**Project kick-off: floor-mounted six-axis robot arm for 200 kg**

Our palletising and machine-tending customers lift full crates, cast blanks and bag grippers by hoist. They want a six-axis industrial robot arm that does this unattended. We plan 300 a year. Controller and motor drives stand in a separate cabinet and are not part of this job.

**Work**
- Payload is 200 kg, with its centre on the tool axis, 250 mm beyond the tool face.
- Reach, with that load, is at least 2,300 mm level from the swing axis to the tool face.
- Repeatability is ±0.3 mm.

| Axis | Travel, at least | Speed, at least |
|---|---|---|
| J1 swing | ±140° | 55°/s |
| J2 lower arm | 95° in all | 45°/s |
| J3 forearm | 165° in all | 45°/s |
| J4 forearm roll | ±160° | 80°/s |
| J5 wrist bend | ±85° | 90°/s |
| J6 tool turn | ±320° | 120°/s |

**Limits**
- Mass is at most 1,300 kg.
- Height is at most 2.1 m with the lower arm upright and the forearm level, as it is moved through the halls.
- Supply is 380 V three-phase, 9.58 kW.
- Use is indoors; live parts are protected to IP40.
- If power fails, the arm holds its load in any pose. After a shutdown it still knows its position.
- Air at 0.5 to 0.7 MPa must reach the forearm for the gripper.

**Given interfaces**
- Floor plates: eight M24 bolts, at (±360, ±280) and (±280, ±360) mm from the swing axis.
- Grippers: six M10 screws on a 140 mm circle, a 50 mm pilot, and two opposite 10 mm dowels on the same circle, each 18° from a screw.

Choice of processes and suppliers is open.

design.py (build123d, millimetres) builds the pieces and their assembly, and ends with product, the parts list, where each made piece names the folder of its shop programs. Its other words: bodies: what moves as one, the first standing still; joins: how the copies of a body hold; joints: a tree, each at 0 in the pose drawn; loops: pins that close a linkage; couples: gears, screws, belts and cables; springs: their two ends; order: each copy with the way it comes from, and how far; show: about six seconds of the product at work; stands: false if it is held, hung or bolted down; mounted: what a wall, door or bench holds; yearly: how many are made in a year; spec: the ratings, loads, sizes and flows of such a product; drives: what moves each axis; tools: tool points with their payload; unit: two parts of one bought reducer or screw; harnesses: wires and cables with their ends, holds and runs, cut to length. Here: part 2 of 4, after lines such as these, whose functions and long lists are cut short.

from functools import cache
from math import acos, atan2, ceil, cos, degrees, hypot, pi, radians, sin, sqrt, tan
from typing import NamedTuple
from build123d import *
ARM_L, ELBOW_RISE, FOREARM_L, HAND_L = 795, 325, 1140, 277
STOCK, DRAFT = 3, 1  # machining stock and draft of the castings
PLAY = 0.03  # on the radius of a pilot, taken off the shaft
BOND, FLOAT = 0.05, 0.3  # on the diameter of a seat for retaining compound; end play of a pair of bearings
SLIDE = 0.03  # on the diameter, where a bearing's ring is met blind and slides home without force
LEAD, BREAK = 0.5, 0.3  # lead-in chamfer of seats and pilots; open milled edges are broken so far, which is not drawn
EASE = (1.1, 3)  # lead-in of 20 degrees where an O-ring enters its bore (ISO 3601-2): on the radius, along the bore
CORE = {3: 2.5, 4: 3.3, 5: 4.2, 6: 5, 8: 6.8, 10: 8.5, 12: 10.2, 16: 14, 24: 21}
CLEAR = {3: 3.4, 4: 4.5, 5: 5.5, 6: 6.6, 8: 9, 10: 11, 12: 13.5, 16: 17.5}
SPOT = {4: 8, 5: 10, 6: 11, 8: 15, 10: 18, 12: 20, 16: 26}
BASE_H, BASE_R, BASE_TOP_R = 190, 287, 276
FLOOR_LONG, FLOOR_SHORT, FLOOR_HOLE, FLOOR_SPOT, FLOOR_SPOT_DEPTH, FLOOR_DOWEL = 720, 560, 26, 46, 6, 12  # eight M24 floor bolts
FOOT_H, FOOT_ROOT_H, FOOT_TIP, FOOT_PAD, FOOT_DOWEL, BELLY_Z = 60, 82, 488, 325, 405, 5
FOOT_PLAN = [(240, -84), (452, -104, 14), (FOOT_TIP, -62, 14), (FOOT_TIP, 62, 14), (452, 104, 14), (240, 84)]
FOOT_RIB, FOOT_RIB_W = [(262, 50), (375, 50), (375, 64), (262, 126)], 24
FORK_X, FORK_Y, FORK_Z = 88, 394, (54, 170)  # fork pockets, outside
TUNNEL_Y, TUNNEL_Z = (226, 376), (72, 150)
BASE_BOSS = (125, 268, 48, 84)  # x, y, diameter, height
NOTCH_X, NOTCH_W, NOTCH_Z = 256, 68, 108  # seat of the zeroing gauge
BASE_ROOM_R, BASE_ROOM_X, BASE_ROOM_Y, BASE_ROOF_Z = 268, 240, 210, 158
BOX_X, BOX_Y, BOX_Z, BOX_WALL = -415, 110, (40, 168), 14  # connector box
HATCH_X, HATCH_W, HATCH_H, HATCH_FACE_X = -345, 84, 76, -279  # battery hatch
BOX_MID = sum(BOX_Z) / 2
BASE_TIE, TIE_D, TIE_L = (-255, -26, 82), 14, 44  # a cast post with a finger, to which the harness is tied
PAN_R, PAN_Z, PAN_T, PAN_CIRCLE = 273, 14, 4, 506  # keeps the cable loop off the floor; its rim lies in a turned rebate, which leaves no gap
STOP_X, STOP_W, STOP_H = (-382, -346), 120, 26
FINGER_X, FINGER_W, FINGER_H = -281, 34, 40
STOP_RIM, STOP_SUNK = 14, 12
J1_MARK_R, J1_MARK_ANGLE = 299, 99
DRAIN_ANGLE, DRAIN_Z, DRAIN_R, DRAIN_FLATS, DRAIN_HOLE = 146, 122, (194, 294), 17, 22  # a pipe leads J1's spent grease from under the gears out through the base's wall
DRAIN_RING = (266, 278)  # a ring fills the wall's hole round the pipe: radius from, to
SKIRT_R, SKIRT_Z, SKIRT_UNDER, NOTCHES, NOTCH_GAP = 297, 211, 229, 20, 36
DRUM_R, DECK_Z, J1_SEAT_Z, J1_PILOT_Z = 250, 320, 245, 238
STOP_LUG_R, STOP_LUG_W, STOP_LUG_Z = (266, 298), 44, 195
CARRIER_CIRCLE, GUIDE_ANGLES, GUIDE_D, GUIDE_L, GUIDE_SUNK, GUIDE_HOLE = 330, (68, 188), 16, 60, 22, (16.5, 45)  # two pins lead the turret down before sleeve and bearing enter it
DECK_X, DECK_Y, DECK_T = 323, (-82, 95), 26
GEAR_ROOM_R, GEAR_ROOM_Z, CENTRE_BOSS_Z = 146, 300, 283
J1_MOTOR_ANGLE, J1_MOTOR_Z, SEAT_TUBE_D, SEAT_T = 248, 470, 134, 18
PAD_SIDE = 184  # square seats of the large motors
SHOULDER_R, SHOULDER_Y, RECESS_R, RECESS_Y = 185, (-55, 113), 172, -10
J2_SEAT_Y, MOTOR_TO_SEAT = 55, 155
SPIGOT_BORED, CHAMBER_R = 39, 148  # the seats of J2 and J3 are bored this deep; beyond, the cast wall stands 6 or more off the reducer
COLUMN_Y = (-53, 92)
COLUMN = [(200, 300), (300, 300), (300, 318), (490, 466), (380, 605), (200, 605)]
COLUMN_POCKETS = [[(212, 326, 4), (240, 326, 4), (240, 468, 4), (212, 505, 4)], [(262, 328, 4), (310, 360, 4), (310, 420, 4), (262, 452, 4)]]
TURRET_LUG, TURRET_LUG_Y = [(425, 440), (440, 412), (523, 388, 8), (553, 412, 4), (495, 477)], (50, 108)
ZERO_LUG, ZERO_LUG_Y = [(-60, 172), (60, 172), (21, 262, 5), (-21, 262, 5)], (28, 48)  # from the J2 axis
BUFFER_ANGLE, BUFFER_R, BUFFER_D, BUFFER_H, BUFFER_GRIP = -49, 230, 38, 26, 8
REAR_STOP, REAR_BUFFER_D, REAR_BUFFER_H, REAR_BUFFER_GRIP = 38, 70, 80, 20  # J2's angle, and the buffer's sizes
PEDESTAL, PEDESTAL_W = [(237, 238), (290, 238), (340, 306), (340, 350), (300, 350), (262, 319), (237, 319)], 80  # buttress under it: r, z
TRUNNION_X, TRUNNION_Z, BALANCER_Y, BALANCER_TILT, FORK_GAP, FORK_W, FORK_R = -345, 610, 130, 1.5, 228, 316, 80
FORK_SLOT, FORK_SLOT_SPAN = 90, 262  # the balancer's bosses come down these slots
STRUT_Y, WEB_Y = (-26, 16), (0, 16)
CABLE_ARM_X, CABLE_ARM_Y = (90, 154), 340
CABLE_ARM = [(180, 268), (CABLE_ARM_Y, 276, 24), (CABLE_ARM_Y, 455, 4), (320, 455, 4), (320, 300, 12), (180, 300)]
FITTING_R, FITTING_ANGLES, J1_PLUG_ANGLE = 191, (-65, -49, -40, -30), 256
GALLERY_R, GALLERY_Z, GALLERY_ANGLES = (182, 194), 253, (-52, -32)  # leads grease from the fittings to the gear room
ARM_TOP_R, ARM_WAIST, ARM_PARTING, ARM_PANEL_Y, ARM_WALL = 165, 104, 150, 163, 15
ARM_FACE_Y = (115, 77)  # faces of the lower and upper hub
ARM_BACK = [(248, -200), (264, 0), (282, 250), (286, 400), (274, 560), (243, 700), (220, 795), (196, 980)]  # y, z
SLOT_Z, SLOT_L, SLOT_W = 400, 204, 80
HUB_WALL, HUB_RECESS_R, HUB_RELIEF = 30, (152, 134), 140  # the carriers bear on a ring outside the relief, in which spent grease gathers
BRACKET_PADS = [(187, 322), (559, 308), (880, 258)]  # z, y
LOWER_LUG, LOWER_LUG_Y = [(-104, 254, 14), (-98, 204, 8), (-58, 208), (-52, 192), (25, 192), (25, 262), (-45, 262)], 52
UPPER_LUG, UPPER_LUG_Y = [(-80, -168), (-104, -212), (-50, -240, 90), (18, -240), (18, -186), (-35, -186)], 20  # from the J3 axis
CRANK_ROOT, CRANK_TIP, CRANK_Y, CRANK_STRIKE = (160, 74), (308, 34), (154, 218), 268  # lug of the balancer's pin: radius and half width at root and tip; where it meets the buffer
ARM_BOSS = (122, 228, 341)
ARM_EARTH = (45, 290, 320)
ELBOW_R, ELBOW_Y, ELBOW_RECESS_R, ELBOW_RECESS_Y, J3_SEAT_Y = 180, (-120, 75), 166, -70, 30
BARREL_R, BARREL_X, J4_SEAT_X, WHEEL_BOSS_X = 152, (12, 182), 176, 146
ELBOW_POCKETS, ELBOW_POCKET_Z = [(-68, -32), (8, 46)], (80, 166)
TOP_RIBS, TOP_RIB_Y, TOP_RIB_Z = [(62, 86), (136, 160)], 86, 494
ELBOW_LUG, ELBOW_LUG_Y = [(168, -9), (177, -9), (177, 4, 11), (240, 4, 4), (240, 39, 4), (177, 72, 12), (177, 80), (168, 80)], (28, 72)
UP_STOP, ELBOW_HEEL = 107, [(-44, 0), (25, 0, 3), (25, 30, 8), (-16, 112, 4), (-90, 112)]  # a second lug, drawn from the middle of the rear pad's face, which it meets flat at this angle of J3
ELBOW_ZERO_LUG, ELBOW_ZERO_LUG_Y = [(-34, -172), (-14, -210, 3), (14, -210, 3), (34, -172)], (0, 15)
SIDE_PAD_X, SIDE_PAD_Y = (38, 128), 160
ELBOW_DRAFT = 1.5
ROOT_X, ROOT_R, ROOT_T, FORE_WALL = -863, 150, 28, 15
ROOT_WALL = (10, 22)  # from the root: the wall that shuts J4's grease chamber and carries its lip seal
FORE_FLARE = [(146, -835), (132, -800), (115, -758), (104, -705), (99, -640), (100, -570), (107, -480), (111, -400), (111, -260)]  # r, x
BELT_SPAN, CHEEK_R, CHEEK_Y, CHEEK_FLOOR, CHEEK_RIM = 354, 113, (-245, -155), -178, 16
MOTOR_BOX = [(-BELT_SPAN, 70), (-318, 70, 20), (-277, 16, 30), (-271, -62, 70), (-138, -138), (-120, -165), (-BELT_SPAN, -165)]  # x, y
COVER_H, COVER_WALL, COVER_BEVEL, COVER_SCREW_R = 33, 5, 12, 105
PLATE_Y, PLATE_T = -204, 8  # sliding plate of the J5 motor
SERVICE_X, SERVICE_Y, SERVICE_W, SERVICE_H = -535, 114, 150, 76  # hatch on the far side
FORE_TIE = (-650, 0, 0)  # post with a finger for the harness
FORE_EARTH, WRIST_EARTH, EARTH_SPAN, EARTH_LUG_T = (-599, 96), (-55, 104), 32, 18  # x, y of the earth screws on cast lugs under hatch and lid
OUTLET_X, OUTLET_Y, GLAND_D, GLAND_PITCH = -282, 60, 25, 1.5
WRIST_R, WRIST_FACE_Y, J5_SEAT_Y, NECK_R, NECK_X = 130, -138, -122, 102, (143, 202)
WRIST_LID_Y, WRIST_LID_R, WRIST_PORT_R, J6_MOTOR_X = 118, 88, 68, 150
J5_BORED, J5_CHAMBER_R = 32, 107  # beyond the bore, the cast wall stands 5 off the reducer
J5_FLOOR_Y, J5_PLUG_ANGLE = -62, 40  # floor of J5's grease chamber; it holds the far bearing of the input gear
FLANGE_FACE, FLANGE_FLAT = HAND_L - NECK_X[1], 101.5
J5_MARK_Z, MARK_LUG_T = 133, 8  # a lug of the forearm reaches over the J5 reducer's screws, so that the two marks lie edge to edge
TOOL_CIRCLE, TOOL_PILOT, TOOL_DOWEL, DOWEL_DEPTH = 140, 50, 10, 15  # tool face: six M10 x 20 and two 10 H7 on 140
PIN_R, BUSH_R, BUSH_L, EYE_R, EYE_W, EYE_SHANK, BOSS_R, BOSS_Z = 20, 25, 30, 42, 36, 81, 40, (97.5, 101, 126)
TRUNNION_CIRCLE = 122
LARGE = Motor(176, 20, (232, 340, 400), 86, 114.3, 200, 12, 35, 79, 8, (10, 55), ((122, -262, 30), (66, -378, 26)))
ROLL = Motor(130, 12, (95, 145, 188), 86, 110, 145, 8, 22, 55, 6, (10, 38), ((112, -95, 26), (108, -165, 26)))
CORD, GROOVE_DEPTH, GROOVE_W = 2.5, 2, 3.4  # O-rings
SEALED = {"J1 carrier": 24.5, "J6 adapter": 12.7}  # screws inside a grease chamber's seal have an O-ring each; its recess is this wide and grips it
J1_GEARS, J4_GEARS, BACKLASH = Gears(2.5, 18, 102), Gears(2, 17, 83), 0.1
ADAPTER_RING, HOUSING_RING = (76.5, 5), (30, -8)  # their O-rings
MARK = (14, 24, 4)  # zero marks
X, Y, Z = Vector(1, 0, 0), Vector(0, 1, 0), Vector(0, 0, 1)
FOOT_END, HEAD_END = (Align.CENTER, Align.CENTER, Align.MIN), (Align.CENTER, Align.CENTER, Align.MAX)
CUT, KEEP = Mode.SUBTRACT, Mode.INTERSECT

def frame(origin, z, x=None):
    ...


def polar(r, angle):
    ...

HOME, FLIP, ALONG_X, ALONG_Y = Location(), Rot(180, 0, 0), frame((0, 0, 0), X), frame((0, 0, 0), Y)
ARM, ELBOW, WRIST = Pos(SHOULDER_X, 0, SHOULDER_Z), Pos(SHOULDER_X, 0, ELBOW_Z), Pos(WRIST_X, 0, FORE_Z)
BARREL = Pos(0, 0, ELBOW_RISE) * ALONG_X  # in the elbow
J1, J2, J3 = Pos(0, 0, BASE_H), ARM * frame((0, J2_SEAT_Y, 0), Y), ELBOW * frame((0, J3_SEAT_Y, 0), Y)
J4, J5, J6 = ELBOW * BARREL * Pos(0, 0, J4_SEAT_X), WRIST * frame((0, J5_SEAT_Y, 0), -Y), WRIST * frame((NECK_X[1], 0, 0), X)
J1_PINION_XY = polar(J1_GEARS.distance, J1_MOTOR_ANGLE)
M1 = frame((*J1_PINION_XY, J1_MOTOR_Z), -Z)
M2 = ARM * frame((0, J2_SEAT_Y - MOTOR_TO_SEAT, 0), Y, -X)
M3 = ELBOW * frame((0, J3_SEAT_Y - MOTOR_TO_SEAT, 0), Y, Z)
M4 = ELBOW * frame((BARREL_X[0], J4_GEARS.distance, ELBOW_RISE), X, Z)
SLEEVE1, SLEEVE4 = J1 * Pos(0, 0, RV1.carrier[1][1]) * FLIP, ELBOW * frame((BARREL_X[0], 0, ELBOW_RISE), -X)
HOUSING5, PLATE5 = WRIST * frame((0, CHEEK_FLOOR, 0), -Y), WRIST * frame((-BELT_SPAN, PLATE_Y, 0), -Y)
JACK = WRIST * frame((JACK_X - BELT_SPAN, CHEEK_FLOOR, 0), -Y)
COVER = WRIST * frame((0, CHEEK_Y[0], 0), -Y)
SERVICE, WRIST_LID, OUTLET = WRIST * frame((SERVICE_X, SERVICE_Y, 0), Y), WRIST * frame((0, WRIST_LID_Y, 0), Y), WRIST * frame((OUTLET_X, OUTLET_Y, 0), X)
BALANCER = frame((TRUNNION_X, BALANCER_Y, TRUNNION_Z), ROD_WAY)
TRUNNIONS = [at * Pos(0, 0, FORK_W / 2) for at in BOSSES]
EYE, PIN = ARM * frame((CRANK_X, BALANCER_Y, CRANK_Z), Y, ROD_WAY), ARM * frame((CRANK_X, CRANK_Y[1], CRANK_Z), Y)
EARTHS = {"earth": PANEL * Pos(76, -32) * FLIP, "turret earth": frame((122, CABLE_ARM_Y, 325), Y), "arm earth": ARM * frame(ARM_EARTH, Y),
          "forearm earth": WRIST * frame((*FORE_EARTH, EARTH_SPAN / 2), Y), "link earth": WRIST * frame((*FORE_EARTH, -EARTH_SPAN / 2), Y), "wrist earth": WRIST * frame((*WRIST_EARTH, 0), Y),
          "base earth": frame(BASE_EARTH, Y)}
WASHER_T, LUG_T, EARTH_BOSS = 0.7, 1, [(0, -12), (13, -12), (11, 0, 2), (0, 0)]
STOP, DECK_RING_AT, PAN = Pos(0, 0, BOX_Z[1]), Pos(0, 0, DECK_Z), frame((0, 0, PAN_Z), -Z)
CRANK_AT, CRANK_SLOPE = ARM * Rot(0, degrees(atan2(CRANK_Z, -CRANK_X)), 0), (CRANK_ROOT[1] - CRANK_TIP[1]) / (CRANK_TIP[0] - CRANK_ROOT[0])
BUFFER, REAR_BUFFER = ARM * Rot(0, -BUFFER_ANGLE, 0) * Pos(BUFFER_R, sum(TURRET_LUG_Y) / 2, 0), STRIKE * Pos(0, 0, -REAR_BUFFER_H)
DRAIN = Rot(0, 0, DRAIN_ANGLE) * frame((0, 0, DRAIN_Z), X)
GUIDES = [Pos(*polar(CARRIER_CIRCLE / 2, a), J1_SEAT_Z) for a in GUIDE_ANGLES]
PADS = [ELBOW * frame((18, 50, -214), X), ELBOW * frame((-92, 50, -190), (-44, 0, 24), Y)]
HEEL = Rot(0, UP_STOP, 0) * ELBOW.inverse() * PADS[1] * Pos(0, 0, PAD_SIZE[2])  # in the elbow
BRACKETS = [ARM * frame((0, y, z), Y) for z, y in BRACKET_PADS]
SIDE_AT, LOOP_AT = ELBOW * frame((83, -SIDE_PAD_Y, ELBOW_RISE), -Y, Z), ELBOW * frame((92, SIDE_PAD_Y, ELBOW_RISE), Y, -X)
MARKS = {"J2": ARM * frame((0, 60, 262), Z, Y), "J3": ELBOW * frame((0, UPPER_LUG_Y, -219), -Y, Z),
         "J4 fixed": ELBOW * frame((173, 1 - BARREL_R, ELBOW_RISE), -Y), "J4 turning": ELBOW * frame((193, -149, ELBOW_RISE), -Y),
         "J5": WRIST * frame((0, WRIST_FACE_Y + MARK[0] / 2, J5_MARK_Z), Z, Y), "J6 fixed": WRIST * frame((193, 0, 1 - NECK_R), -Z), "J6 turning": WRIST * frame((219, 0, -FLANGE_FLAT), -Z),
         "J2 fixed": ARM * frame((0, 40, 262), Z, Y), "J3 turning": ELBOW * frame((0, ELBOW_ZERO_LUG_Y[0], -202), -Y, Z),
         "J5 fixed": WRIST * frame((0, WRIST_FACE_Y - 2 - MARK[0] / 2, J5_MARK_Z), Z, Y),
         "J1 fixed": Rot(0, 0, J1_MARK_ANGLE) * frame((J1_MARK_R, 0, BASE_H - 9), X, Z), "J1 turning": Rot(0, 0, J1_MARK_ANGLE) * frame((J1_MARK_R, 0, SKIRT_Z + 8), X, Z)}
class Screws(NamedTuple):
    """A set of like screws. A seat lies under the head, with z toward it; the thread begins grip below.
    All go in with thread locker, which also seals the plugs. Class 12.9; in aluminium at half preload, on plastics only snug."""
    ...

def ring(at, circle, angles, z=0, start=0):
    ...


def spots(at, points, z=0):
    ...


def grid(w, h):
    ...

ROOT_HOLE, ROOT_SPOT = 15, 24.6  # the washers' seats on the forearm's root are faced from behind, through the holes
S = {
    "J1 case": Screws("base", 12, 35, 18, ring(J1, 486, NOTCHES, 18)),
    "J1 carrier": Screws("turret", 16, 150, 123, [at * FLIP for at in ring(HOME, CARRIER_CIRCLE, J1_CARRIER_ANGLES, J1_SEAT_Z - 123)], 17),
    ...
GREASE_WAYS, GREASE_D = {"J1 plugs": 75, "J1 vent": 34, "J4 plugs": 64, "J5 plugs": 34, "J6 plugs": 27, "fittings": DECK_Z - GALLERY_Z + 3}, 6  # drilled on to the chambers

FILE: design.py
FREE = {  # tapped holes that are left to the user
    "tool": Screws("", 10, 17, 0, ring(J6, TOOL_CIRCLE, 6, FLANGE_FACE, 30)),
    "J2 gauge": Screws("", 8, 12, 0, [ARM * frame((0, ZERO_LUG_Y[0], 246), -Y)], through=ZERO_LUG_Y[1] - ZERO_LUG_Y[0]),
    "J3 gauge": Screws("", 8, 12, 0, [ELBOW * frame((0, ELBOW_ZERO_LUG_Y[0], -188), -Y)], through=ELBOW_ZERO_LUG_Y[1] - ELBOW_ZERO_LUG_Y[0]),
    "arm boss": Screws("", 12, 12, 0, [ARM * frame(ARM_BOSS, X)]),
    "trunnion jacks": Screws("", 6, 10, 0, ring(TRUNNIONS[0], TRUNNION_CIRCLE, 4, 10, 45), through=10),  # screws in these draw the pin out
    "J5 jacks": Screws("", 8, 16, 0, ring(J5, 226, (-15, 165), 16), through=16),
    "top ribs": Screws("", 8, 12, 0, spots(ELBOW, [(sum(rib) / 2, y) for rib in TOP_RIBS for y in (-70, 70)], TOP_RIB_Z)),
}
FLOOR_HOLES = [(a * u / 2, b * v / 2) for a, b in ((1, 1), (-1, 1), (-1, -1), (1, -1)) for u, v in ((FLOOR_LONG, FLOOR_SHORT), (FLOOR_SHORT, FLOOR_LONG))]
FLOOR_DOWELS = [polar(FOOT_DOWEL, 45 + 90 * k) for k in range(4)]
TOOL_DOWELS = [polar(TOOL_CIRCLE / 2, a) for a in (108, 288)]


# ---------------------------------------------------------------- features
def chamfered(points):
    """The corners with each chamfer written out as two."""
    out = []
    for k, p in enumerate(points):
        if len(p) > 2 and p[2] < 0:
            for q in (points[k - 1], points[(k + 1) % len(points)]):
                share = -p[2] / hypot(q[0] - p[0], q[1] - p[1])
                out.append((p[0] + (q[0] - p[0]) * share, p[1] + (q[1] - p[1]) * share))
        else:
            out.append(p)
    return out


def outline(points):
    points = chamfered(points)
    if sum(a[0] * b[1] - a[1] * b[0] for a, b in zip(points, points[1:] + points[:1])) < 0:
        points = points[::-1]
    with BuildSketch() as sketch:
        Polygon(*[p[:2] for p in points], align=None)
        for p in points:
            if len(p) > 2:
                fillet(sketch.vertices().sort_by_distance((p[0], p[1], 0))[0], p[2])
    return sketch.sketch


def oblong(u, v, r=0):
    """A rectangle from u[0] to u[1] and v[0] to v[1]; a single number is a width about the middle."""
    u, v = [w if isinstance(w, tuple) else (-w / 2, w / 2) for w in (u, v)]
    return [(a, b, r) if r else (a, b) for a, b in ((u[0], v[0]), (u[1], v[0]), (u[1], v[1]), (u[0], v[1]))]


def stadium(r):
    """The oval of the forearm's cheek and its cover."""
    with BuildSketch() as sketch:
        with Locations((-BELT_SPAN / 2, 0)):
            SlotCenterToCenter(BELT_SPAN, 2 * r)
    return sketch.sketch


def prism(axis, shape, start, end, mode=Mode.ADD, edge=0, taper=0, at=HOME):
    """Extrudes an outline along an axis: (y, z) along x, (x, z) along y, (x, y) along z. edge rounds its rims."""
    plane = {"x": Plane.YZ.offset(start), "y": Plane.XZ.offset(-start), "z": Plane.XY.offset(start)}[axis]
    with BuildPart() as feature:
        extrude(outline(shape) if isinstance(shape, list) else shape, abs(end - start), dir=Z, taper=taper)
        if edge:
            fillet(feature.faces().filter_by(Plane.XY).edges(), edge)
        if (end > start) == (axis == "y"):
            mirror(about=Plane.XY, mode=Mode.REPLACE)
    add(at * plane.location * feature.part, mode=mode)


def drafted(shape, y0, y1, edge=0, at=HOME):
    """An outline (x, z) that is drawn both ways from a casting's parting at y = 0."""
    with BuildPart() as feature:
        for y in (y0, y1):
            prism("y", shape, 0, y, taper=DRAFT)
        if edge:
            fillet(feature.faces().filter_by(Plane.XZ).edges(), edge)
    add(at * feature.part)


def turned(section, at=HOME, mode=Mode.ADD):
    with BuildPart() as feature:
        revolve(Plane.XZ * outline(section), Axis.Z)
    add(at * feature.part, mode=mode)


def rounds(places, d, z0, z1, mode=Mode.ADD):
    with Locations(*[at * Pos(0, 0, min(z0, z1)) for at in (places if isinstance(places, list) else [places])]):
        Cylinder(d / 2, abs(z1 - z0), align=FOOT_END, mode=mode)


def hexagon(flats, z0, z1, mode=Mode.ADD):
    prism("z", [polar(flats / sqrt(3), 60 * k) for k in range(6)], z0, z1, mode)


def blend(part, r):
    """Rounds the junction that the last feature made."""
    fillet(part.edges(Select.NEW), r)


def seats(name, place):
    """The seats of a set of screws, as the piece at that place sees them."""
    return [place.inverse() * seat for seat in {**S, **FREE}[name].seats]


def holes(places, *steps):
    """The shape of a stepped hole at each place. A step is diameter, z from, z to."""
    with BuildPart() as cutter:
        for d, z0, z1 in steps:
            if z0 != z1:
                rounds(HOME, d, z0, z1)
    return [at * cutter.part.solid() for at in places]


def drilled(at, d, depth):
    """A blind hole, a little deeper than it is used, with the drill's point."""
    turned([(0, 0), (d / 2, 0), (d / 2, -depth - 0.12 * d), (0, -depth - 0.3 * d)], at, CUT)


def clearance(place, *names):
    cutters = [c for name in names for c in holes(seats(name, place), (CLEAR[S[name].d], -S[name].grip, 0), (SPOT[S[name].d], 0, S[name].sunk))]
    if cutters:
        add(cutters, mode=CUT)


def ring_seats(name, place=HOME):
    """Where a set's screws cross the joint face, with z into the made piece, which has the recesses for their O-rings."""
    return [seat * Pos(0, 0, -S[name].grip) * (FLIP if name == "J1 carrier" else HOME) for seat in seats(name, place)]


def ring_recesses(place, name):
    rounds(ring_seats(name, place), SEALED[name], 0, GROOVE_DEPTH, CUT)


def tapped(place, *names):
    cutters = []
    for name in names:
        s = {**S, **FREE}[name]
        cutters += holes(seats(name, place), (s.d, -s.grip - s.thread, 1 - s.grip), (CORE[s.d], -s.grip - s.drilled, -s.grip - s.thread),
                         (SPOT[s.d], 0, s.sunk * (s.kind == "Grease plug")), (GREASE_D, -GREASE_WAYS.get(name, 0), 0))
    if cutters:
        add(cutters, mode=CUT)


class Seat(NamedTuple):
    """A machined face with stepped bores. z of its place points out of the face."""
    at: Location
    face: float  # diameter that is faced; 0 if the face is cut with others
    steps: tuple = ()  # diameter, depth from the face
    cored: float = 0  # diameter that is open below the last step
    relief: float = 0  # diameter within which the last floor is cast lower
    eased: tuple = ()  # the bores that have the long lead-in

    def section(self, less=0):
        points, top = [(0, STOCK + 1)], STOCK + 1
        for k, (d, depth) in enumerate(self.steps):
            floor = -depth + less - (2 * less if k == len(self.steps) - 1 and self.cored >= d else 0)
            wide, long = EASE if d in self.eased else (LEAD, LEAD)
            points += [(d / 2 - less, top), (d / 2 - less, floor)] if less or top - floor < 3 else [(d / 2 + wide, top), *([(d / 2 + wide, 0)] * (k == 0)), (d / 2, min(top, 0) - long), (d / 2, floor)]
            top = floor
        return points + [(0, top)]


def cored(*places):
    for seat in places:
        turned(seat.section(STOCK), seat.at, CUT)


def bored(*places):
    for seat in places:
        if seat.face:
            rounds(seat.at, seat.face, 0, STOCK + 1, CUT)
        if seat.steps:
            turned(seat.section(), seat.at, CUT)


class Flat(NamedTuple):
    """A milled rectangle with the cutter's radius in its corners."""
    at: Location
    u: tuple
    v: tuple
    stock: float = STOCK + 1


def milled(*flats):
    for flat in flats:
        prism("z", oblong(flat.u, flat.v, 10), 0, flat.stock, CUT, at=flat.at)


# ---------------------------------------------------------------- base
BASE_SEAT = Seat(J1, 2 * BASE_R, ((390, BASE_H - BASE_ROOF_Z),), 400)
BASE_FLATS = {"stop pocket": Flat(STOP, STOP_X, (-STOP_W / 2, STOP_W / 2), STOP_SUNK + 1),
              "stop gate": Flat(STOP, (STOP_X[1] - 12, STOP_X[1] + STOP_RIM + 12), (-FINGER_W / 2 - 9, FINGER_W / 2 + 9), STOP_SUNK + 1),
              "stop apron": Flat(STOP, (STOP_X[1] + STOP_RIM + 1, FINGER_X + 2), (-STOP_W / 2, STOP_W / 2))}
BASE_TAPS = ("J1 case", "stop", "panel", "hatch", "gauge", "pan", "J1 fixed mark", "base earth")


def tie_post(at, z0, z1):
    rounds(Pos(*at[:2]), TIE_D + 1, z0, z1)
    turned([(0, 0), (TIE_D / 2, 0), (TIE_D / 2, TIE_L, 3), (0, TIE_L)], frame(at, X))


def foot():
    with BuildPart() as part:
        prism("z", FOOT_PLAN, -STOCK, FOOT_ROOT_H + 10, taper=DRAFT)
        prism("y", [(230, FOOT_ROOT_H + 6), (415, FOOT_H, 300), (500, FOOT_H), (500, 120), (230, 120)], -120, 120, CUT)
        fillet([e for f in part.faces() if f.normal_at().Z > 0.9 for e in f.edges() if abs(e.center().Y) > 1 or e.center().X > FOOT_TIP - 5], 7)
        prism("y", [(230, -10), (FOOT_PAD + 4, -10), (FOOT_PAD, BELLY_Z + 1), (230, BELLY_Z + 1)], -120, 120, CUT)
        prism("z", oblong((292, 394), 152, 12), -10, 44, CUT, taper=3 * DRAFT)
        prism("z", oblong((420, 470), 52, 12), -10, 40, CUT, taper=3 * DRAFT)
        with BuildPart() as rib:
            prism("z", oblong((250, 390), FOOT_RIB_W + 4), 50, 130, taper=2 * DRAFT)
            prism("y", FOOT_RIB, -FOOT_RIB_W, FOOT_RIB_W, KEEP)
            fillet(rib.edges().sort_by(SortBy.LENGTH)[-2:], 5)
    return part.part


@cache
def base_casting():
    with BuildPart() as part:
        turned([(0, BELLY_Z), (BASE_R, BELLY_Z), (BASE_TOP_R, BASE_H + STOCK), (0, BASE_H + STOCK)])
        for side in (1, -1):  # fork pockets, their roofs spread toward the drum
            prism("z", oblong(2 * FORK_X, (side * 200, side * FORK_Y), 8), *FORK_Z, edge=5, taper=DRAFT)
            prism("z", [(-178, side * 205), (178, side * 205), (FORK_X - 6, side * 335), (6 - FORK_X, side * 335)], TUNNEL_Z[1] - 8, FORK_Z[1] - 1, taper=DRAFT)
        prism("z", oblong((BOX_X - STOCK, -230), (-BOX_Y, BOX_Y + STOCK), 3), BOX_Z[0], BOX_Z[1] + 2, edge=2)
        prism("z", oblong((STOP_X[0] - STOP_RIM, STOP_X[1] + STOP_RIM), STOP_W + 2 * STOP_RIM, 8), 0, STOP_SUNK, taper=3 * DRAFT, at=STOP)
        prism("z", oblong((BASE_TOP_R - 6, J1_MARK_R), MARK[1] + 10, 3), FORK_Z[1] - 5, BASE_H - 1, at=Rot(0, 0, J1_MARK_ANGLE))
        with PolarLocations(0, 4, 45):
            add(foot())
        x, y, d, h = BASE_BOSS
        for u, v in grid(2 * x, 2 * y):
            turned([(0, BELLY_Z), (d / 2 + 2, BELLY_Z), (d / 2, TUNNEL_Z[0] + 1), (0, TUNNEL_Z[0] + 1)], Pos(u, v))
        for side in (1, -1):
            prism("x", oblong((side * TUNNEL_Y[0], side * TUNNEL_Y[1]), TUNNEL_Z, 9), -182, 182, CUT)
        prism("z", oblong((NOTCH_X, 300), NOTCH_W, 4), NOTCH_Z, 200, CUT)
        with BuildPart(mode=CUT):  # the room under the reducer
            turned([(0, -10), (BASE_ROOM_R, -10), (BASE_ROOM_R - 6, BASE_ROOF_Z, 12), (0, BASE_ROOF_Z)])
            prism("z", oblong((-300, BASE_ROOM_X), 2 * BASE_ROOM_Y), -10, 200, KEEP)
            turned([(0, -10), (BASE_ROOM_R + 1, -10), (BASE_ROOM_R - 1, TUNNEL_Z[0] - 20, 8), (0, TUNNEL_Z[0] - 20)])
            prism("x", oblong(2 * BOX_Y - 36, (BOX_Z[0] + BOX_WALL, BOX_Z[1] - 20), 6), BOX_X - 10, -200)
            prism("y", oblong((HATCH_X - HATCH_W / 2, HATCH_X + HATCH_W / 2), (BOX_MID - HATCH_H / 2, BOX_MID + HATCH_H / 2), 5), 80, 130)
        rounds(ring(HOME, PAN_CIRCLE + 10, 6, 0, 30), 30, PAN_Z - STOCK, TUNNEL_Z[0] - 18)
        cored(BASE_SEAT)
        rounds(spots(HOME, FLOOR_HOLES), FLOOR_HOLE - 2 * STOCK, -10, FOOT_ROOT_H, CUT)
        tie_post(BASE_TIE, BOX_Z[0] + 5, BASE_ROOF_Z + 5)
        turned(EARTH_BOSS, EARTHS["base earth"])
    return part.part


def make_base():
    with BuildPart() as part:
        add(base_casting())
        prism("z", oblong(1000, 1000), -10, 0, CUT)
        prism("z", [(BOX_X, -130), (BOX_X, BOX_Y), (HATCH_FACE_X, BOX_Y, 10), (HATCH_FACE_X, BOX_Y + 20), (BOX_X - 20, BOX_Y + 20), (BOX_X - 20, -130)], BOX_Z[0] - 1, BOX_Z[1] + 3, CUT)
        bored(BASE_SEAT)
        milled(*BASE_FLATS.values())
        rounds(spots(HOME, FLOOR_HOLES), FLOOR_HOLE, 0, FOOT_H, CUT)
        rounds(spots(HOME, FLOOR_HOLES), FLOOR_SPOT, FOOT_H - FLOOR_SPOT_DEPTH, FOOT_H + 5, CUT)
        rounds(spots(HOME, FLOOR_DOWELS), FLOOR_DOWEL, 0, FOOT_ROOT_H, CUT)
        rounds(DRAIN, DRAIN_HOLE, BASE_ROOM_R - 12, DRAIN_R[1], CUT)
        rounds(HOME, 2 * PAN_R + 1, 0, PAN_Z, CUT)  # the pan's rebate
        tapped(HOME, *BASE_TAPS)
    return part.part


def make_drain_ring():
    long = DRAIN_RING[1] - DRAIN_RING[0]
    with BuildPart() as part:
        rounds(HOME, DRAIN_HOLE + 2 * PLAY, 0, long)  # pressed into the wall
        hexagon(DRAIN_FLATS, 0, long, CUT)
    return part.part


# ---------------------------------------------------------------- turret
def big_motor_seat(at):
    return Seat(at * FLIP, 0, ((LARGE.spigot, 5), (72, 18)), 66)


TURRET_SEATS = {
    "J1": Seat(frame((0, 0, J1_PILOT_Z), -Z), 436, ((410, J1_SEAT_Z - J1_PILOT_Z),), 2 * GEAR_ROOM_R),
    "centre": Seat(frame((0, 0, CENTRE_BOSS_Z), -Z), 186, ((150 + SLIDE, 17 + FLOAT), (138, 19), (100, DECK_Z - CENTRE_BOSS_Z)), 100, eased=(150 + SLIDE, 100)),
    "pinion": Seat(frame((*J1_PINION_XY, J1_SEAT_Z), -Z), 0, ((84, 64), (80 + BOND, 77)), 66),
    "J1 motor": big_motor_seat(M1),
    "J2": Seat(ARM * frame((0, SHOULDER_Y[1], 0), Y), 2 * SHOULDER_R + 2, ((330, SHOULDER_Y[1] - J2_SEAT_Y), (284, SHOULDER_Y[1] - J2_SEAT_Y + SPIGOT_BORED)), 2 * CHAMBER_R, eased=(284,)),
    "J2 motor": big_motor_seat(M2),
    "near trunnion": Seat(TRUNNIONS[0], 152, ((2 * PIN_R, (FORK_W - FORK_SLOT_SPAN) / 2),), 2 * PIN_R),
    "far trunnion": Seat(TRUNNIONS[1], 152, ((2 * PIN_R, (FORK_W - FORK_SLOT_SPAN) / 2),), 2 * PIN_R),
}
PAD_SPAN = (-PAD_SIDE / 2 - 4, PAD_SIDE / 2 + 4)
TURRET_FLATS = {"J1 motor": Flat(M1 * FLIP, PAD_SPAN, PAD_SPAN), "J2 motor": Flat(M2 * FLIP, PAD_SPAN, PAD_SPAN)}
TURRET_TAPS = ("J1 carrier", "J1 motor", "J2 case", "J2 motor", "trunnions", "buffer", "rear buffer", "lift eye", "centre plate", "turret clamp", "strut clamp", "J1 plugs", "J2 plugs", "fittings",
               "J1 turning mark", "J2 fixed mark", "J2 gauge", "deck ring", "turret earth", "J1 vent")
FORK_SIDE = [(-218, 300), (-76, 300), (-76, 400, 60), (-200, 545, 25), (-200, 694), (-484, 688, FORK_R)]
FORK_POCKET = [(-234, 400, 10), (-100, 400, 6), (-256, 566, 6), (-310, 516, 10)]
COLUMN_HOLLOW, COLUMN_HOLLOW_Y = [(326, 360, 8), (436, 446), (326, 446)], COLUMN_Y[0] + 20

def balancer_fork():
    """Two legs that lean back from the deck; a strut ties the near one to the shoulder."""
    near, far, inner = STRUT_Y[0], 2 * BALANCER_Y - STRUT_Y[0], (BALANCER_Y - FORK_GAP / 2, BALANCER_Y + FORK_GAP / 2)
    with BuildPart() as part:
        prism("y", FORK_SIDE, near, far, edge=5)
        prism("y", [(-270, 720), (-270, 600, 60), (-150, 490), (-150, 720)], BALANCER_Y, 400, CUT)
        prism("x", [(near - 9, 290), (150, 290), (far + 1, 345, 70), (far + 1, 750), (near - 9, 750)], -500, 0, KEEP)
        prism("x", [(inner[0], 800), (inner[0], DECK_Z + 1, 16), (BALANCER_Y, DECK_Z + 1, 100), (inner[1], 360, 50), (inner[1], 800)], -500, 0, CUT)
        drafted([(-260, 690), (60, 694, 900), (270, 745), (270, 560), (-260, 560)], STRUT_Y[0] + 1, STRUT_Y[1], edge=5)
        rounds([at * Rot(0, 0, 90) for at in TRUNNIONS], 148, -8, STOCK)
        prism("y", oblong(FORK_SLOT, (-FORK_SLOT / 2, 200), FORK_SLOT / 2 - 1), -FORK_SLOT_SPAN / 2, FORK_SLOT_SPAN / 2, CUT, at=Pos(BALANCER.position))
        prism("y", [(-212, 420, 10), (-112, 420, 6), (-222, 548), (-222, 578), (0, 578, 10), (0, 676, 10), (-256, 674, 10), (-256, 560), (-292, 520, 10)], near + 18, BALANCER_Y, CUT)
        prism("y", FORK_POCKET, far + 1, far - 26, CUT, taper=2 * DRAFT)
    return part.part


def pedestal():
    x, y, _ = REAR_BUFFER.position
    with BuildPart() as part:
        prism("y", PEDESTAL, -PEDESTAL_W, PEDESTAL_W)
        prism("z", oblong((0, PEDESTAL[2][0] - 1), PEDESTAL_W, PEDESTAL_W / 2 - 4), 200, 400, KEEP)
    return Rot(0, 0, degrees(atan2(y, x))) * part.part


@cache
def turret_casting():
    shoulder, seat = ARM * ALONG_Y, Pos(*J1_PINION_XY)
    with BuildPart() as part:
        turned([(0, SKIRT_Z), (SKIRT_R, SKIRT_Z), (SKIRT_R, 241, 4), (DRUM_R + 6, 246), (DRUM_R + 6, 254, 3), (DRUM_R + 1, 254), (DRUM_R - 1, DECK_Z, 5), (0, DECK_Z)])
        rounds(seat, SEAT_TUBE_D, DECK_Z - 5, J1_MOTOR_Z - 5)
        blend(part, 8)
        prism("z", oblong(PAD_SIDE, PAD_SIDE, 14), J1_MOTOR_Z - SEAT_T, J1_MOTOR_Z + STOCK, at=seat)
        with BuildPart():  # the deck reaches forward on three gussets
            prism("z", [(110, -221), (DECK_X, DECK_Y[0], 6), (DECK_X, DECK_Y[1], 6), (110, 221)], DECK_Z - DECK_T, DECK_Z - 0.5)
            prism("y", [(200, 236), (280, 236), (DECK_X - 3, DECK_Z - DECK_T + 1), (200, DECK_Z - DECK_T + 1)], DECK_Y[0] + 2, DECK_Y[1] - 2)
            for y in ((-62, -4), (17, 75)):
                prism("x", oblong(y, (250, DECK_Z - DECK_T - 2), 5), DRUM_R + 7, 340, CUT, edge=3)
        drafted(COLUMN, *COLUMN_Y, edge=4)
        prism("y", COLUMN_HOLLOW, COLUMN_HOLLOW_Y, 110, CUT)
        with BuildPart() as drum:
            turned([(0, SHOULDER_Y[0]), (SHOULDER_R - 1, SHOULDER_Y[0], 4), (SHOULDER_R, 0), (SHOULDER_R - 2.1, SHOULDER_Y[1] + STOCK), (0, SHOULDER_Y[1] + STOCK)], shoulder)
            prism("y", TURRET_LUG, *TURRET_LUG_Y, edge=3, taper=DRAFT)
            blend(drum, 4)
            prism("y", ZERO_LUG, *ZERO_LUG_Y, edge=2, at=ARM)
            blend(drum, 4)
        add(balancer_fork())
        prism("y", [(88, 310), (230, 310), (230, 600), (10, 600), (10, 562), (88, 562, 70)], *WEB_Y, taper=DRAFT)
        prism("x", CABLE_ARM, *CABLE_ARM_X, edge=3)
        add(pedestal())
        turned([(0, 730), (20, 730), (18, 782, 3), (0, 782)], Pos(276, 0))  # zeroing pad
        for pocket in COLUMN_POCKETS:
            prism("y", pocket, COLUMN_Y[0] - 3, -4, CUT, taper=1.5 * DRAFT)
            prism("y", pocket, SHOULDER_Y[1] + STOCK + 1, 24, CUT, taper=1.5 * DRAFT)
        turned([(0, -70), (RECESS_R + 1, -70), (RECESS_R - 1, RECESS_Y - 8, 3), (156, RECESS_Y - 8), (154, RECESS_Y), (0, RECESS_Y)], shoulder, CUT)
        prism("z", oblong(PAD_SIDE + 2, PAD_SIDE + 2, 14), 95, -STOCK, taper=DRAFT, at=M2)
        blend(part, 5)
        # underside, gear room and grease chambers
        turned([(0, 200), (283, 200), (283, SKIRT_UNDER, 3), (236, SKIRT_UNDER), (234, GEAR_ROOM_Z, -6), (199, GEAR_ROOM_Z, -6), (199, 268, -4), (215, 260), (215, J1_PILOT_Z - STOCK), (GEAR_ROOM_R, J1_PILOT_Z - STOCK),
                (GEAR_ROOM_R, GEAR_ROOM_Z, 6), (92, GEAR_ROOM_Z, 5), (90, CENTRE_BOSS_Z - STOCK), (0, CENTRE_BOSS_Z - STOCK)], mode=CUT)
        prism("z", oblong((195, 245), 30), 280, GEAR_ROOM_Z + 5, at=Rot(0, 0, J1_PLUG_ANGLE))
        with BuildPart(mode=CUT):
            turned(oblong(GALLERY_R, (230, GALLERY_Z), 3))
            prism("z", [(0, 0), polar(300, FITTING_ANGLES[0] - 3), polar(300, FITTING_ANGLES[-1] + 3)], 220, 260, KEEP)
            for angle in GALLERY_ANGLES:
                prism("z", oblong((GEAR_ROOM_R - 6, GALLERY_R[0] + 6), 10), 230, GALLERY_Z - 1, at=Rot(0, 0, angle))
        with Locations((0, 0, SKIRT_UNDER)), PolarLocations(SKIRT_R - 7, NOTCHES):
            Box(30, NOTCH_GAP, 30, align=HEAD_END, mode=CUT)
        prism("z", oblong(STOP_LUG_R, STOP_LUG_W, 2), STOP_LUG_Z, SKIRT_UNDER + 4)
        prism("z", oblong((SKIRT_R - 6, J1_MARK_R), MARK[1] + 10, 1), SKIRT_Z, SKIRT_UNDER, at=Rot(0, 0, J1_MARK_ANGLE))
        rounds(seat, 66, J1_PILOT_Z - STOCK, J1_MOTOR_Z, CUT)
        turned([(0, -105), (33, -105), (33, -72), (68, -72, 8), (70, 5, 6), (CHAMBER_R, 5, 3), (CHAMBER_R, J2_SEAT_Y - SPIGOT_BORED), (0, J2_SEAT_Y - SPIGOT_BORED)], shoulder, CUT)
        cored(*[s for s in TURRET_SEATS.values() if s.steps])
        rounds(BUFFER, BUFFER_D + 4, 0, 12, CUT)
        turned([(0, 0), (REAR_BUFFER_D / 2 + 11, 0), (REAR_BUFFER_D / 2 + 31, 40), (0, 40)], REAR_BUFFER, CUT)  # its seat, with room to bulge
        rounds(S["J1 plugs"].seats + S["J1 vent"].seats, SPOT[10] + 2, 0, 4, CUT)
    return part.part


def make_turret():
    with BuildPart() as part:
        add(turret_casting())
        milled(*TURRET_FLATS.values())
        bored(*TURRET_SEATS.values())
        ring_recesses(HOME, "J1 carrier")
        rounds(GUIDES, GUIDE_HOLE[0], 0, GUIDE_HOLE[1], CUT)
        tapped(HOME, *TURRET_TAPS)
    return part.part


# ---------------------------------------------------------------- lower arm
ARM_SEATS = {
    "J2": Seat(frame((0, ARM_FACE_Y[0], 0), -Y), 2 * SHOULDER_R + 2, ((290, 9), (250, 15)), relief=HUB_RELIEF),
    "J3": Seat(frame((0, ARM_FACE_Y[1], ARM_L), -Y), 2 * ARM_TOP_R + 30, ((290, 22), (250, 28)), relief=HUB_RELIEF),
    "pin": Seat(ARM.inverse() * PIN, 84, ((2 * PIN_R, CRANK_Y[1] - CRANK_Y[0]),), 2 * PIN_R),
}
ARM_FLATS = {f"{name} pad": Flat(ARM.inverse() * at, (-u, u), (-v, v)) for at, (name, u, v) in zip(BRACKETS, (("low", 66, 26), ("middle", 66, 26), ("top", 22, 40)))}
ARM_TAPS = ("pin", "arc", "pads", "brackets", "top bracket", "low clamp", "middle clamp", "J2 mark", "J3 mark", "arm boss", "arm earth", "arm outlets")


def arm_outline(less=0):
    """Two hubs joined by hollow arcs that touch both."""
    a, b = SHOULDER_R - ARM_WAIST, ARM_TOP_R - ARM_WAIST
    rest = a * b * (a - b) + a * ARM_L ** 2
    waist_z = (a * ARM_L - sqrt((a * ARM_L) ** 2 - (a - b) * rest)) / (a - b)
    centre = Vector(ARM_WAIST + (waist_z ** 2 / a - SHOULDER_R - ARM_WAIST) / 2, waist_z)
    low = centre.normalized() * (SHOULDER_R - less)
    high = Vector(0, ARM_L) + (centre - Vector(0, ARM_L)).normalized() * (ARM_TOP_R - less)
    with BuildSketch() as sketch:
        with BuildLine():
            ThreePointArc((-low.X, low.Y), (0, less - SHOULDER_R), low)
            ThreePointArc(low, (ARM_WAIST - less, waist_z), high)
            ThreePointArc(high, (0, ARM_L + ARM_TOP_R - less), (-high.X, high.Y))
            ThreePointArc((-high.X, high.Y), (less - ARM_WAIST, waist_z), (-low.X, low.Y))
        make_face()
    return sketch.sketch


def behind_arm(less=0):
    """All that lies beyond the arm's crowned back."""
    with BuildSketch() as sketch:
        with BuildLine():
            back = Spline(*[(y - less, z) for y, z in ARM_BACK])
            Polyline(back @ 1, (400, ARM_BACK[-1][1]), (400, ARM_BACK[0][1]), back @ 0)
        make_face()
    return sketch.sketch


def arm_room(wall=ARM_WALL):
    """The cored hollow between the hubs."""
    with BuildPart() as part:
        prism("y", arm_outline(wall + 2), ARM_PANEL_Y + wall, 300)
        prism("x", behind_arm(wall), -200, 200, CUT)
        rounds([ALONG_Y], 2 * (HUB_RECESS_R[0] + wall + 7), 100, 320, CUT)
        rounds([Pos(0, 0, ARM_L) * ALONG_Y], 2 * (HUB_RECESS_R[1] + wall + 7), 100, 320, CUT)
        prism("z", oblong(400, 800), 125 + wall, ARM_L - 110 - wall, KEEP)
        fillet(part.edges(), 9)
    return part.part


@cache
def lower_arm_casting():
    hubs = [ALONG_Y, Pos(0, 0, ARM_L) * ALONG_Y]
    with BuildPart() as part:
        prism("y", arm_outline(), ARM_PARTING, 300, taper=DRAFT)
        prism("x", behind_arm(), -200, 200, CUT)
        fillet(part.faces().sort_by(SortBy.AREA)[-2:].sort_by(Axis.Y)[-1].edges(), 18)
        with BuildPart():  # the inner side: edge ribs that sweep up to the hubs, round a sunk panel
            prism("y", arm_outline(), ARM_PARTING, 85, taper=DRAFT)
            prism("x", [(60, -200), (122, -200), (122, 90), (ARM_PARTING - 1, 200, 150), (ARM_PARTING - 1, 610, 130), (86, 722), (86, 980), (60, 980)], -200, 200, CUT)
        with BuildPart(mode=CUT):
            prism("y", arm_outline(20), 70, ARM_PANEL_Y, taper=3 * DRAFT)
            prism("z", oblong(400, 800), 0, ARM_L, KEEP)
        for hub, r, face, seat, recess in zip(hubs, (SHOULDER_R, ARM_TOP_R), ARM_FACE_Y, (J2_SEAT_Y + 75, J3_SEAT_Y + 75), HUB_RECESS_R):
            turned([(0, face - STOCK), (r - 2.5, face - STOCK), (r - 1, ARM_PANEL_Y + 1), (0, ARM_PANEL_Y + 1)], hub)
            turned([(0, seat + HUB_WALL + 1), (recess - 2, seat + HUB_WALL + 1, 10), (recess + 3, 300), (0, 300)], hub, CUT)
            turned([(0, face - 5), (HUB_RELIEF / 2 + 4, face - 5), (HUB_RELIEF / 2, seat + 10, 5), (0, seat + 10)], hub, CUT)
        prism("y", LOWER_LUG, LOWER_LUG_Y, ARM_PANEL_Y + 8, edge=3)
        prism("z", oblong((-42, 0), (LOWER_LUG_Y + 14, ARM_PANEL_Y - 8), 8), 188, 232, CUT, taper=2 * DRAFT)
        prism("y", UPPER_LUG, UPPER_LUG_Y, ARM_PANEL_Y + 8, edge=3, at=Pos(0, 0, ARM_L))
        (root, wide), (tip, narrow) = CRANK_ROOT, CRANK_TIP
        prism("y", [(-root, -wide), (-root, wide), (-tip, narrow, 48), (-tip, -narrow, 6)], CRANK_Y[0], CRANK_Y[1] + STOCK, taper=DRAFT, at=ARM.inverse() * CRANK_AT)
        turned(EARTH_BOSS, frame(ARM_EARTH, Y))
        for z, y in BRACKET_PADS[:2]:
            prism("y", oblong(126, (z - 22, z + 22), 10), y - 62, y + STOCK, taper=2 * DRAFT)
        prism("z", oblong(38, 74, 10), -124, STOCK, taper=DRAFT, at=ARM.inverse() * BRACKETS[2])
        turned([(0, -24), (30, -24), (22, 0, 4), (0, 0)], frame(ARM_BOSS, X))
        blend(part, 6)
        add(arm_room(), mode=CUT)
        prism("y", oblong(SLOT_W, (SLOT_Z - SLOT_L / 2, SLOT_Z + SLOT_L / 2), SLOT_W / 2 - 1), ARM_PARTING, ARM_PANEL_Y + 30, CUT)
        cored(*ARM_SEATS.values())
    return part.part


def make_lower_arm():
    with BuildPart() as part:
        add(lower_arm_casting())
        bored(*ARM_SEATS.values())
        milled(*ARM_FLATS.values())
        clearance(ARM, "J2 carrier", "J3 carrier")
        tapped(ARM, *ARM_TAPS)
    return part.part


# ---------------------------------------------------------------- elbow housing
PINION4 = Pos(0, J4_GEARS.distance, 0) * BARREL
ELBOW_SEATS = {
    "J3": Seat(frame((0, ELBOW_Y[1], 0), Y), 2 * ELBOW_R + 2, ((330, ELBOW_Y[1] - J3_SEAT_Y), (284, ELBOW_Y[1] - J3_SEAT_Y + SPIGOT_BORED)), 2 * CHAMBER_R, eased=(284,)),
    "J3 motor": big_motor_seat(ELBOW.inverse() * M3),
    "J4": Seat(BARREL * Pos(0, 0, BARREL_X[1]), 2 * BARREL_R + 2, ((282, BARREL_X[1] - J4_SEAT_X),), 188),
    "centre": Seat(BARREL * Pos(0, 0, WHEEL_BOSS_X), 114, ((85, 10 + FLOAT), (78, 12)), 58),
    "pinion": Seat(PINION4 * Pos(0, 0, J4_SEAT_X), 0, ((64, 50), (62 + BOND, 62)), 48),
    "sleeve": Seat(ELBOW.inverse() * SLEEVE4, 0, ((50, 22),), 58, eased=(50,)),
    "J4 motor": Seat(ELBOW.inverse() * M4 * FLIP, 0, ((ROLL.spigot, 5), (55, 19)), 48),
}
ELBOW_FLATS = {"J3 motor": Flat(ELBOW.inverse() * M3 * FLIP, PAD_SPAN, PAD_SPAN),
               "rear": Flat(frame((BARREL_X[0], 0, ELBOW_RISE), -X, -Y), (-172, 42), (-69, 100)),
               "side": Flat(ELBOW.inverse() * SIDE_AT, (-28, 24), (-50, 50)), "loop": Flat(ELBOW.inverse() * LOOP_AT, (-46, 46), (-26, 26)),
               "mark": Flat(ELBOW.inverse() * MARKS["J4 fixed"], (-12, 20), (-22, 22))}
ELBOW_TAPS = ("J3 case", "J3 motor", "J4 carrier", "J4 sleeve", "J4 motor", "side bracket", "loop bracket", "rear bracket", "J4 fixed mark", "J3 plugs", "J4 plugs", "top ribs", "J3 turning mark", "J3 gauge")


@cache
def elbow_housing_casting():
    with BuildSketch() as side:
        with BuildLine():
            hub = ThreePointArc((ELBOW_R, 0), (0, -ELBOW_R), polar(ELBOW_R, 143))
            FilletPolyline(hub @ 1, (16, 320), (16, 415), (60, 490), radius=100)
            Polyline((60, 490), (ELBOW_R, 490), hub @ 0)
        make_face()
    with BuildSketch() as front:
        with BuildLine():
            crown = ThreePointArc(*[Vector(polar(BARREL_R, a)) + Vector(0, ELBOW_RISE) for a in (196, 90, -45)])
            FilletPolyline(crown @ 0, (ELBOW_Y[0], 192), (ELBOW_Y[0], -200), radius=300)
            FilletPolyline(crown @ 1, (ELBOW_Y[1] - 1, 184), (ELBOW_Y[1] - 1, -200), radius=30)
            Line((ELBOW_Y[0], -200), (ELBOW_Y[1] - 1, -200))
        make_face()
    wider = offset(side.sketch, SIDE_PAD_Y * tan(radians(ELBOW_DRAFT)), kind=Kind.INTERSECTION)
    with BuildPart() as part:
        for y in (-SIDE_PAD_Y, SIDE_PAD_Y):  # each half has its draft from the parting at y = 0
            with BuildPart() as half:
                prism("y", wider, -y, y, taper=ELBOW_DRAFT)
                prism("x", front.sketch, -200, 200, KEEP)
                fillet(half.edges(Select.NEW), 4)
                prism("y", oblong(600, 1200), 0, y, KEEP)
        rounds(BARREL, 2 * BARREL_R - 2, 170, BARREL_X[1] + STOCK)
        turned([(0, 60), (ELBOW_R - 2.2, 60), (ELBOW_R - 2.8, ELBOW_Y[1] + STOCK), (0, ELBOW_Y[1] + STOCK)], ALONG_Y)
        for rib in TOP_RIBS:
            prism("z", oblong(rib, 2 * TOP_RIB_Y, 4), 430, TOP_RIB_Z)
            blend(part, 5)
        prism("y", ELBOW_ZERO_LUG, *ELBOW_ZERO_LUG_Y, taper=DRAFT)
        prism("y", ELBOW_LUG, *ELBOW_LUG_Y, edge=3)
        prism("y", oblong(SIDE_PAD_X, (ELBOW_RISE - 22, ELBOW_RISE + 18), 6), -130, -SIDE_PAD_Y - STOCK, taper=DRAFT)
        prism("y", oblong((50, 130), (ELBOW_RISE - 20, ELBOW_RISE + 20), 6), 130, SIDE_PAD_Y + STOCK, taper=DRAFT)
        prism("x", oblong((-46, 200), (ELBOW_RISE - 73, 500), 12), -100, BARREL_X[0] - STOCK, CUT)  # room for the J4 motor
        prism("x", [(-38, -66, 10), (166, -66, 10), (166, 66, 10), (30, 66), (30, 92, 8), (-38, 92, 10)], BARREL_X[0] - STOCK, 42, at=Pos(0, 0, ELBOW_RISE))
        turned([(0, -160), (ELBOW_RECESS_R + 2, -160), (ELBOW_RECESS_R - 1, ELBOW_RECESS_Y - 10, 4), (152, ELBOW_RECESS_Y - 10), (150, ELBOW_RECESS_Y), (0, ELBOW_RECESS_Y)], ALONG_Y, CUT)
        prism("z", oblong(PAD_SIDE + 2, PAD_SIDE + 2, 14), 60, -STOCK, taper=DRAFT, at=ELBOW.inverse() * M3)
        blend(part, 5)
        with BuildPart(mode=CUT):  # two pockets over the hub
            for y in ELBOW_POCKETS:
                prism("y", [(200, ELBOW_POCKET_Z[0]), (200, ELBOW_POCKET_Z[1]), (140, ELBOW_POCKET_Z[1]), (130, 178), (40, 178), (40, ELBOW_POCKET_Z[0])], *y, edge=3)
            prism("y", oblong((41, 158), (120, 190), 8), -103, -60)
            for y, top in (((-104, -60), 280), ((-46, 56), 238)):  # and two behind
                prism("y", oblong((-160, 26), (120, top), 10), *y, edge=6)
            rounds(ALONG_Y, 2 * ELBOW_R - 6, -110, 100, CUT)
        prism("x", ELBOW_HEEL, *[y - PADS[1].position.Y for y in ELBOW_LUG_Y], edge=2, at=HEEL)
        # grease chambers of J3 and J4
        turned([(0, -130), (33, -130), (33, -97), (68, -97, 8), (70, -54, 6), (162, -54, 8), (162, -12, 6), (CHAMBER_R, J3_SEAT_Y - SPIGOT_BORED), (0, J3_SEAT_Y - SPIGOT_BORED)], ALONG_Y, CUT)
        with BuildPart(mode=CUT):
            turned([(42, 42, 8), (105, 42, 8), (132, 62, 8), (132, 132, 8), (94, 132), (94, 190), (0, 190), (0, WHEEL_BOSS_X + STOCK), (54, WHEEL_BOSS_X + STOCK), (54, 122), (42, 110)], BARREL)
            rounds(PINION4, 82, 30, 132, CUT)
        rounds(BARREL, 58, 34, 150, CUT)
        rounds(PINION4, 48, 0, 180, CUT)
        cored(*ELBOW_SEATS.values())
    return part.part


def make_elbow_housing():
    with BuildPart() as part:
        add(elbow_housing_casting())
        milled(*ELBOW_FLATS.values())
        bored(*ELBOW_SEATS.values())
        tapped(ELBOW, *ELBOW_TAPS)
    return part.part


# ---------------------------------------------------------------- forearm
FOREARM_SEATS = {
    "root": Seat(frame((ROOT_X, 0, 0), -X), 2 * ROOT_R + 2, ((254, ROOT_WALL[0]), (62, ROOT_WALL[0] + 8)), 54, eased=(254,)),
    "J5": Seat(frame((0, CHEEK_Y[1], 0), Y), 2 * CHEEK_R + 4, ((180, 5), (60, 26)), 60),
    "floor": Seat(WRIST.inverse() * HOUSING5, 170, (), 60),
    "outlet": Seat(WRIST.inverse() * OUTLET, 50),
}
FOREARM_FLATS = {"ledge": Flat(WRIST.inverse() * PLATE5, (-36, 76), (-88, 88)), "jack": Flat(WRIST.inverse() * JACK, (-12, 12), (-34, 34)),
                 "service": Flat(WRIST.inverse() * SERVICE, (-SERVICE_W / 2 - 20, SERVICE_W / 2 + 20), (-SERVICE_H / 2 - 20, SERVICE_H / 2 + 20))}
FOREARM_TAPS = ("J5 housing", "J5 plate", "jack block", "cover", "service", "J5 fixed mark", "forearm earth", "link earth")
OUTLET_DEPTH, OUTLET_THREAD = 70, 14
MARK_LUG = [(CHEEK_Y[1] - 22, CHEEK_R - 4), (CHEEK_Y[1] - 1, CHEEK_R - 4), (CHEEK_Y[1] - 1, J5_MARK_Z - MARK_LUG_T, 2), (WRIST_FACE_Y - 2, J5_MARK_Z - MARK_LUG_T),
            (WRIST_FACE_Y - 2, J5_MARK_Z), (CHEEK_Y[1] - 10, J5_MARK_Z, 5)]  # y, z


def forearm_tube(wall=0):
    """The waisted tube; with wall, its bore."""
    with BuildPart() as part:
        with BuildSketch(Plane.XY):
            with BuildLine():
                flare = Spline(*[(x, r - wall) for r, x in FORE_FLARE[2 if wall else 0:]])
                root = [(ROOT_X + 40, 108), (ROOT_X - 10, 108), (ROOT_X - 10, 0)] if wall else [(ROOT_X + ROOT_T - 2, ROOT_R), (ROOT_X - STOCK, ROOT_R), (ROOT_X - STOCK, 0)]
                Polyline(flare @ 0, *root, (FORE_FLARE[-1][1], 0), flare @ 1)
            make_face()
        revolve(axis=Axis.X)
        prism("z", [(-362 - 1.3 * wall, 125), (-284 - 1.3 * wall, 22), (-300 - wall, -125), (0, -125), (0, 125)], -130, 130, CUT)
    return part.part


@cache
def forearm_casting():
    motor = frame((-BELT_SPAN, 0, 0), Y)
    with BuildPart() as part:
        prism("y", stadium(CHEEK_R), CHEEK_Y[0] - STOCK, 70)
        prism("z", [(-500, 90), (-500, 70), *MOTOR_BOX[1:5], (-124, CHEEK_Y[1] + STOCK), (130, CHEEK_Y[1] + STOCK), (130, 90)], -130, 130, CUT)
        add(forearm_tube())
        prism("y", oblong((SERVICE_X - SERVICE_W / 2 - 16, SERVICE_X + SERVICE_W / 2 + 16), SERVICE_H + 32, 12), 60, SERVICE_Y + STOCK)
        rounds(WRIST.inverse() * OUTLET, 46, -60, STOCK)
        with BuildPart(mode=CUT):  # tube, motor room and belt room
            add(forearm_tube(FORE_WALL))
            prism("y", [(-450, -40, 80), (-394, -96, 80), (-290, -96, 12), (-290, 96, 12), (-394, 96, 80), (-450, 40, 80)], CHEEK_Y[1] - 6, 10, edge=8)
            prism("z", [(-310, -159), (-310, -30), (-272, -80, 60), (-166, -141, 6), (-166, -159, 6)], -95, 95, edge=5)
        prism("y", stadium(CHEEK_R - CHEEK_RIM), CHEEK_Y[0] - 20, CHEEK_FLOOR - STOCK, CUT, edge=6)
        for side in (1, -1):  # ledges of the sliding plate
            prism("y", oblong((-BELT_SPAN - 32, -BELT_SPAN + 70), (side * 60, side * 85), 4), CHEEK_FLOOR, PLATE_Y - STOCK)
        prism("y", [(-60, -59, 6), (61, -59, 6), (61, 59, 6), (-60, 59, 6), (-60, 18), (-80, 18, 5), (-80, -18, 5), (-60, -18)], -215, -140, CUT, at=Pos(-BELT_SPAN, 0, 0))
        prism("y", oblong((SERVICE_X - SERVICE_W / 2, SERVICE_X + SERVICE_W / 2), SERVICE_H, 14), 50, 130, CUT)
        tie_post(FORE_TIE, -90, 90)
        turned(oblong((FOREARM_SEATS["root"].cored / 2, 115), (ROOT_X, ROOT_X + ROOT_WALL[1])), ALONG_X)
        prism("y", oblong((FORE_EARTH[0] - 20, FORE_EARTH[0] + 11), EARTH_SPAN + 24, 5), FORE_EARTH[1] - EARTH_LUG_T, FORE_EARTH[1])
        prism("x", MARK_LUG, -MARK[1] / 2 - 3, MARK[1] / 2 + 3)
        cored(FOREARM_SEATS["root"], FOREARM_SEATS["J5"])
        rounds(seats("J4 case", WRIST), ROOT_SPOT + 2, 2, S["J4 case"].sunk + 2, CUT)  # pockets for the screws' heads
    return part.part


def make_forearm():
    with BuildPart() as part:
        add(forearm_casting())
        prism("y", stadium(CHEEK_R + 2), CHEEK_Y[0] - STOCK - 1, CHEEK_Y[0], CUT)
        milled(*FOREARM_FLATS.values())
        bored(*FOREARM_SEATS.values())
        turned([(0, -EASE[1]), (HOUSING_RING[0], -EASE[1]), (HOUSING_RING[0] + EASE[0], 0), (0, 0)], WRIST.inverse() * HOUSING5, CUT)
        rounds(WRIST.inverse() * OUTLET, GLAND_D - GLAND_PITCH, -OUTLET_DEPTH, 0, CUT)
        rounds(WRIST.inverse() * OUTLET, GLAND_D, -OUTLET_THREAD, 0, CUT)
        add(holes(seats("J4 case", WRIST), (ROOT_HOLE, -S["J4 case"].grip, 0), (ROOT_SPOT, 0, STOCK)), mode=CUT)
        clearance(WRIST, "J5 carrier")
        tapped(WRIST, *FOREARM_TAPS)
    return part.part


@cache
def belt_cover_casting():
    with BuildPart() as part:
        prism("z", stadium(CHEEK_R), -STOCK, COVER_H, taper=2 * DRAFT)
        chamfer(part.edges().group_by(Axis.Z)[-1], COVER_BEVEL - 2)
        fillet([e for group in part.edges().filter_by(Plane.XY).group_by(Axis.Z)[-2:] for e in group], 5)
        with BuildPart(mode=CUT) as room:
            prism("z", stadium(CHEEK_R - 15), -STOCK, COVER_H - COVER_WALL, taper=3 * DRAFT)
            fillet(room.edges().group_by(Axis.Z)[-1], 6)
        for seat in seats("cover plugs", COVER):
            turned([(0, -10), (10, -10), (13, -3), (0, -3)], seat)
    return part.part


def make_belt_cover():
    with BuildPart() as part:
        add(belt_cover_casting())
        prism("z", stadium(CHEEK_R + 2), -STOCK - 1, 0, CUT)
        clearance(COVER, "cover")
        tapped(COVER, "cover plugs")
    return part.part


# ---------------------------------------------------------------- wrist body
WRIST_SEATS = {
    "J5": Seat(frame((0, WRIST_FACE_Y, 0), -Y), 2 * J5_MARK_Z + 4, ((247, J5_SEAT_Y - WRIST_FACE_Y), (204, J5_SEAT_Y - WRIST_FACE_Y + J5_BORED)), 2 * J5_CHAMBER_R, eased=(204,)),
    "J6": Seat(frame((NECK_X[1], 0, 0), X), 2 * NECK_R + 2, ((156, 37), (153, NECK_X[1] - J6_MOTOR_X)), 96, eased=(156, 153)),  # the adapter's O-ring passes the grease ports untouched
    "lid": Seat(WRIST.inverse() * WRIST_LID, 2 * WRIST_LID_R + 4),
}
PILOT_SEAT = Seat(frame((0, J5_FLOOR_Y, 0), -Y), 0, ((32, 9 + FLOAT), (26, 11.5)))
WRIST_FLAT = Flat(WRIST.inverse() * MARKS["J6 fixed"], (-12, 20), (-22, 22))
WRIST_TAPS = ("J5 case", "J6 case", "J6 adapter", "wrist lid", "J5 mark", "J6 fixed mark", "J5 plugs", "J6 plugs", "wrist earth")
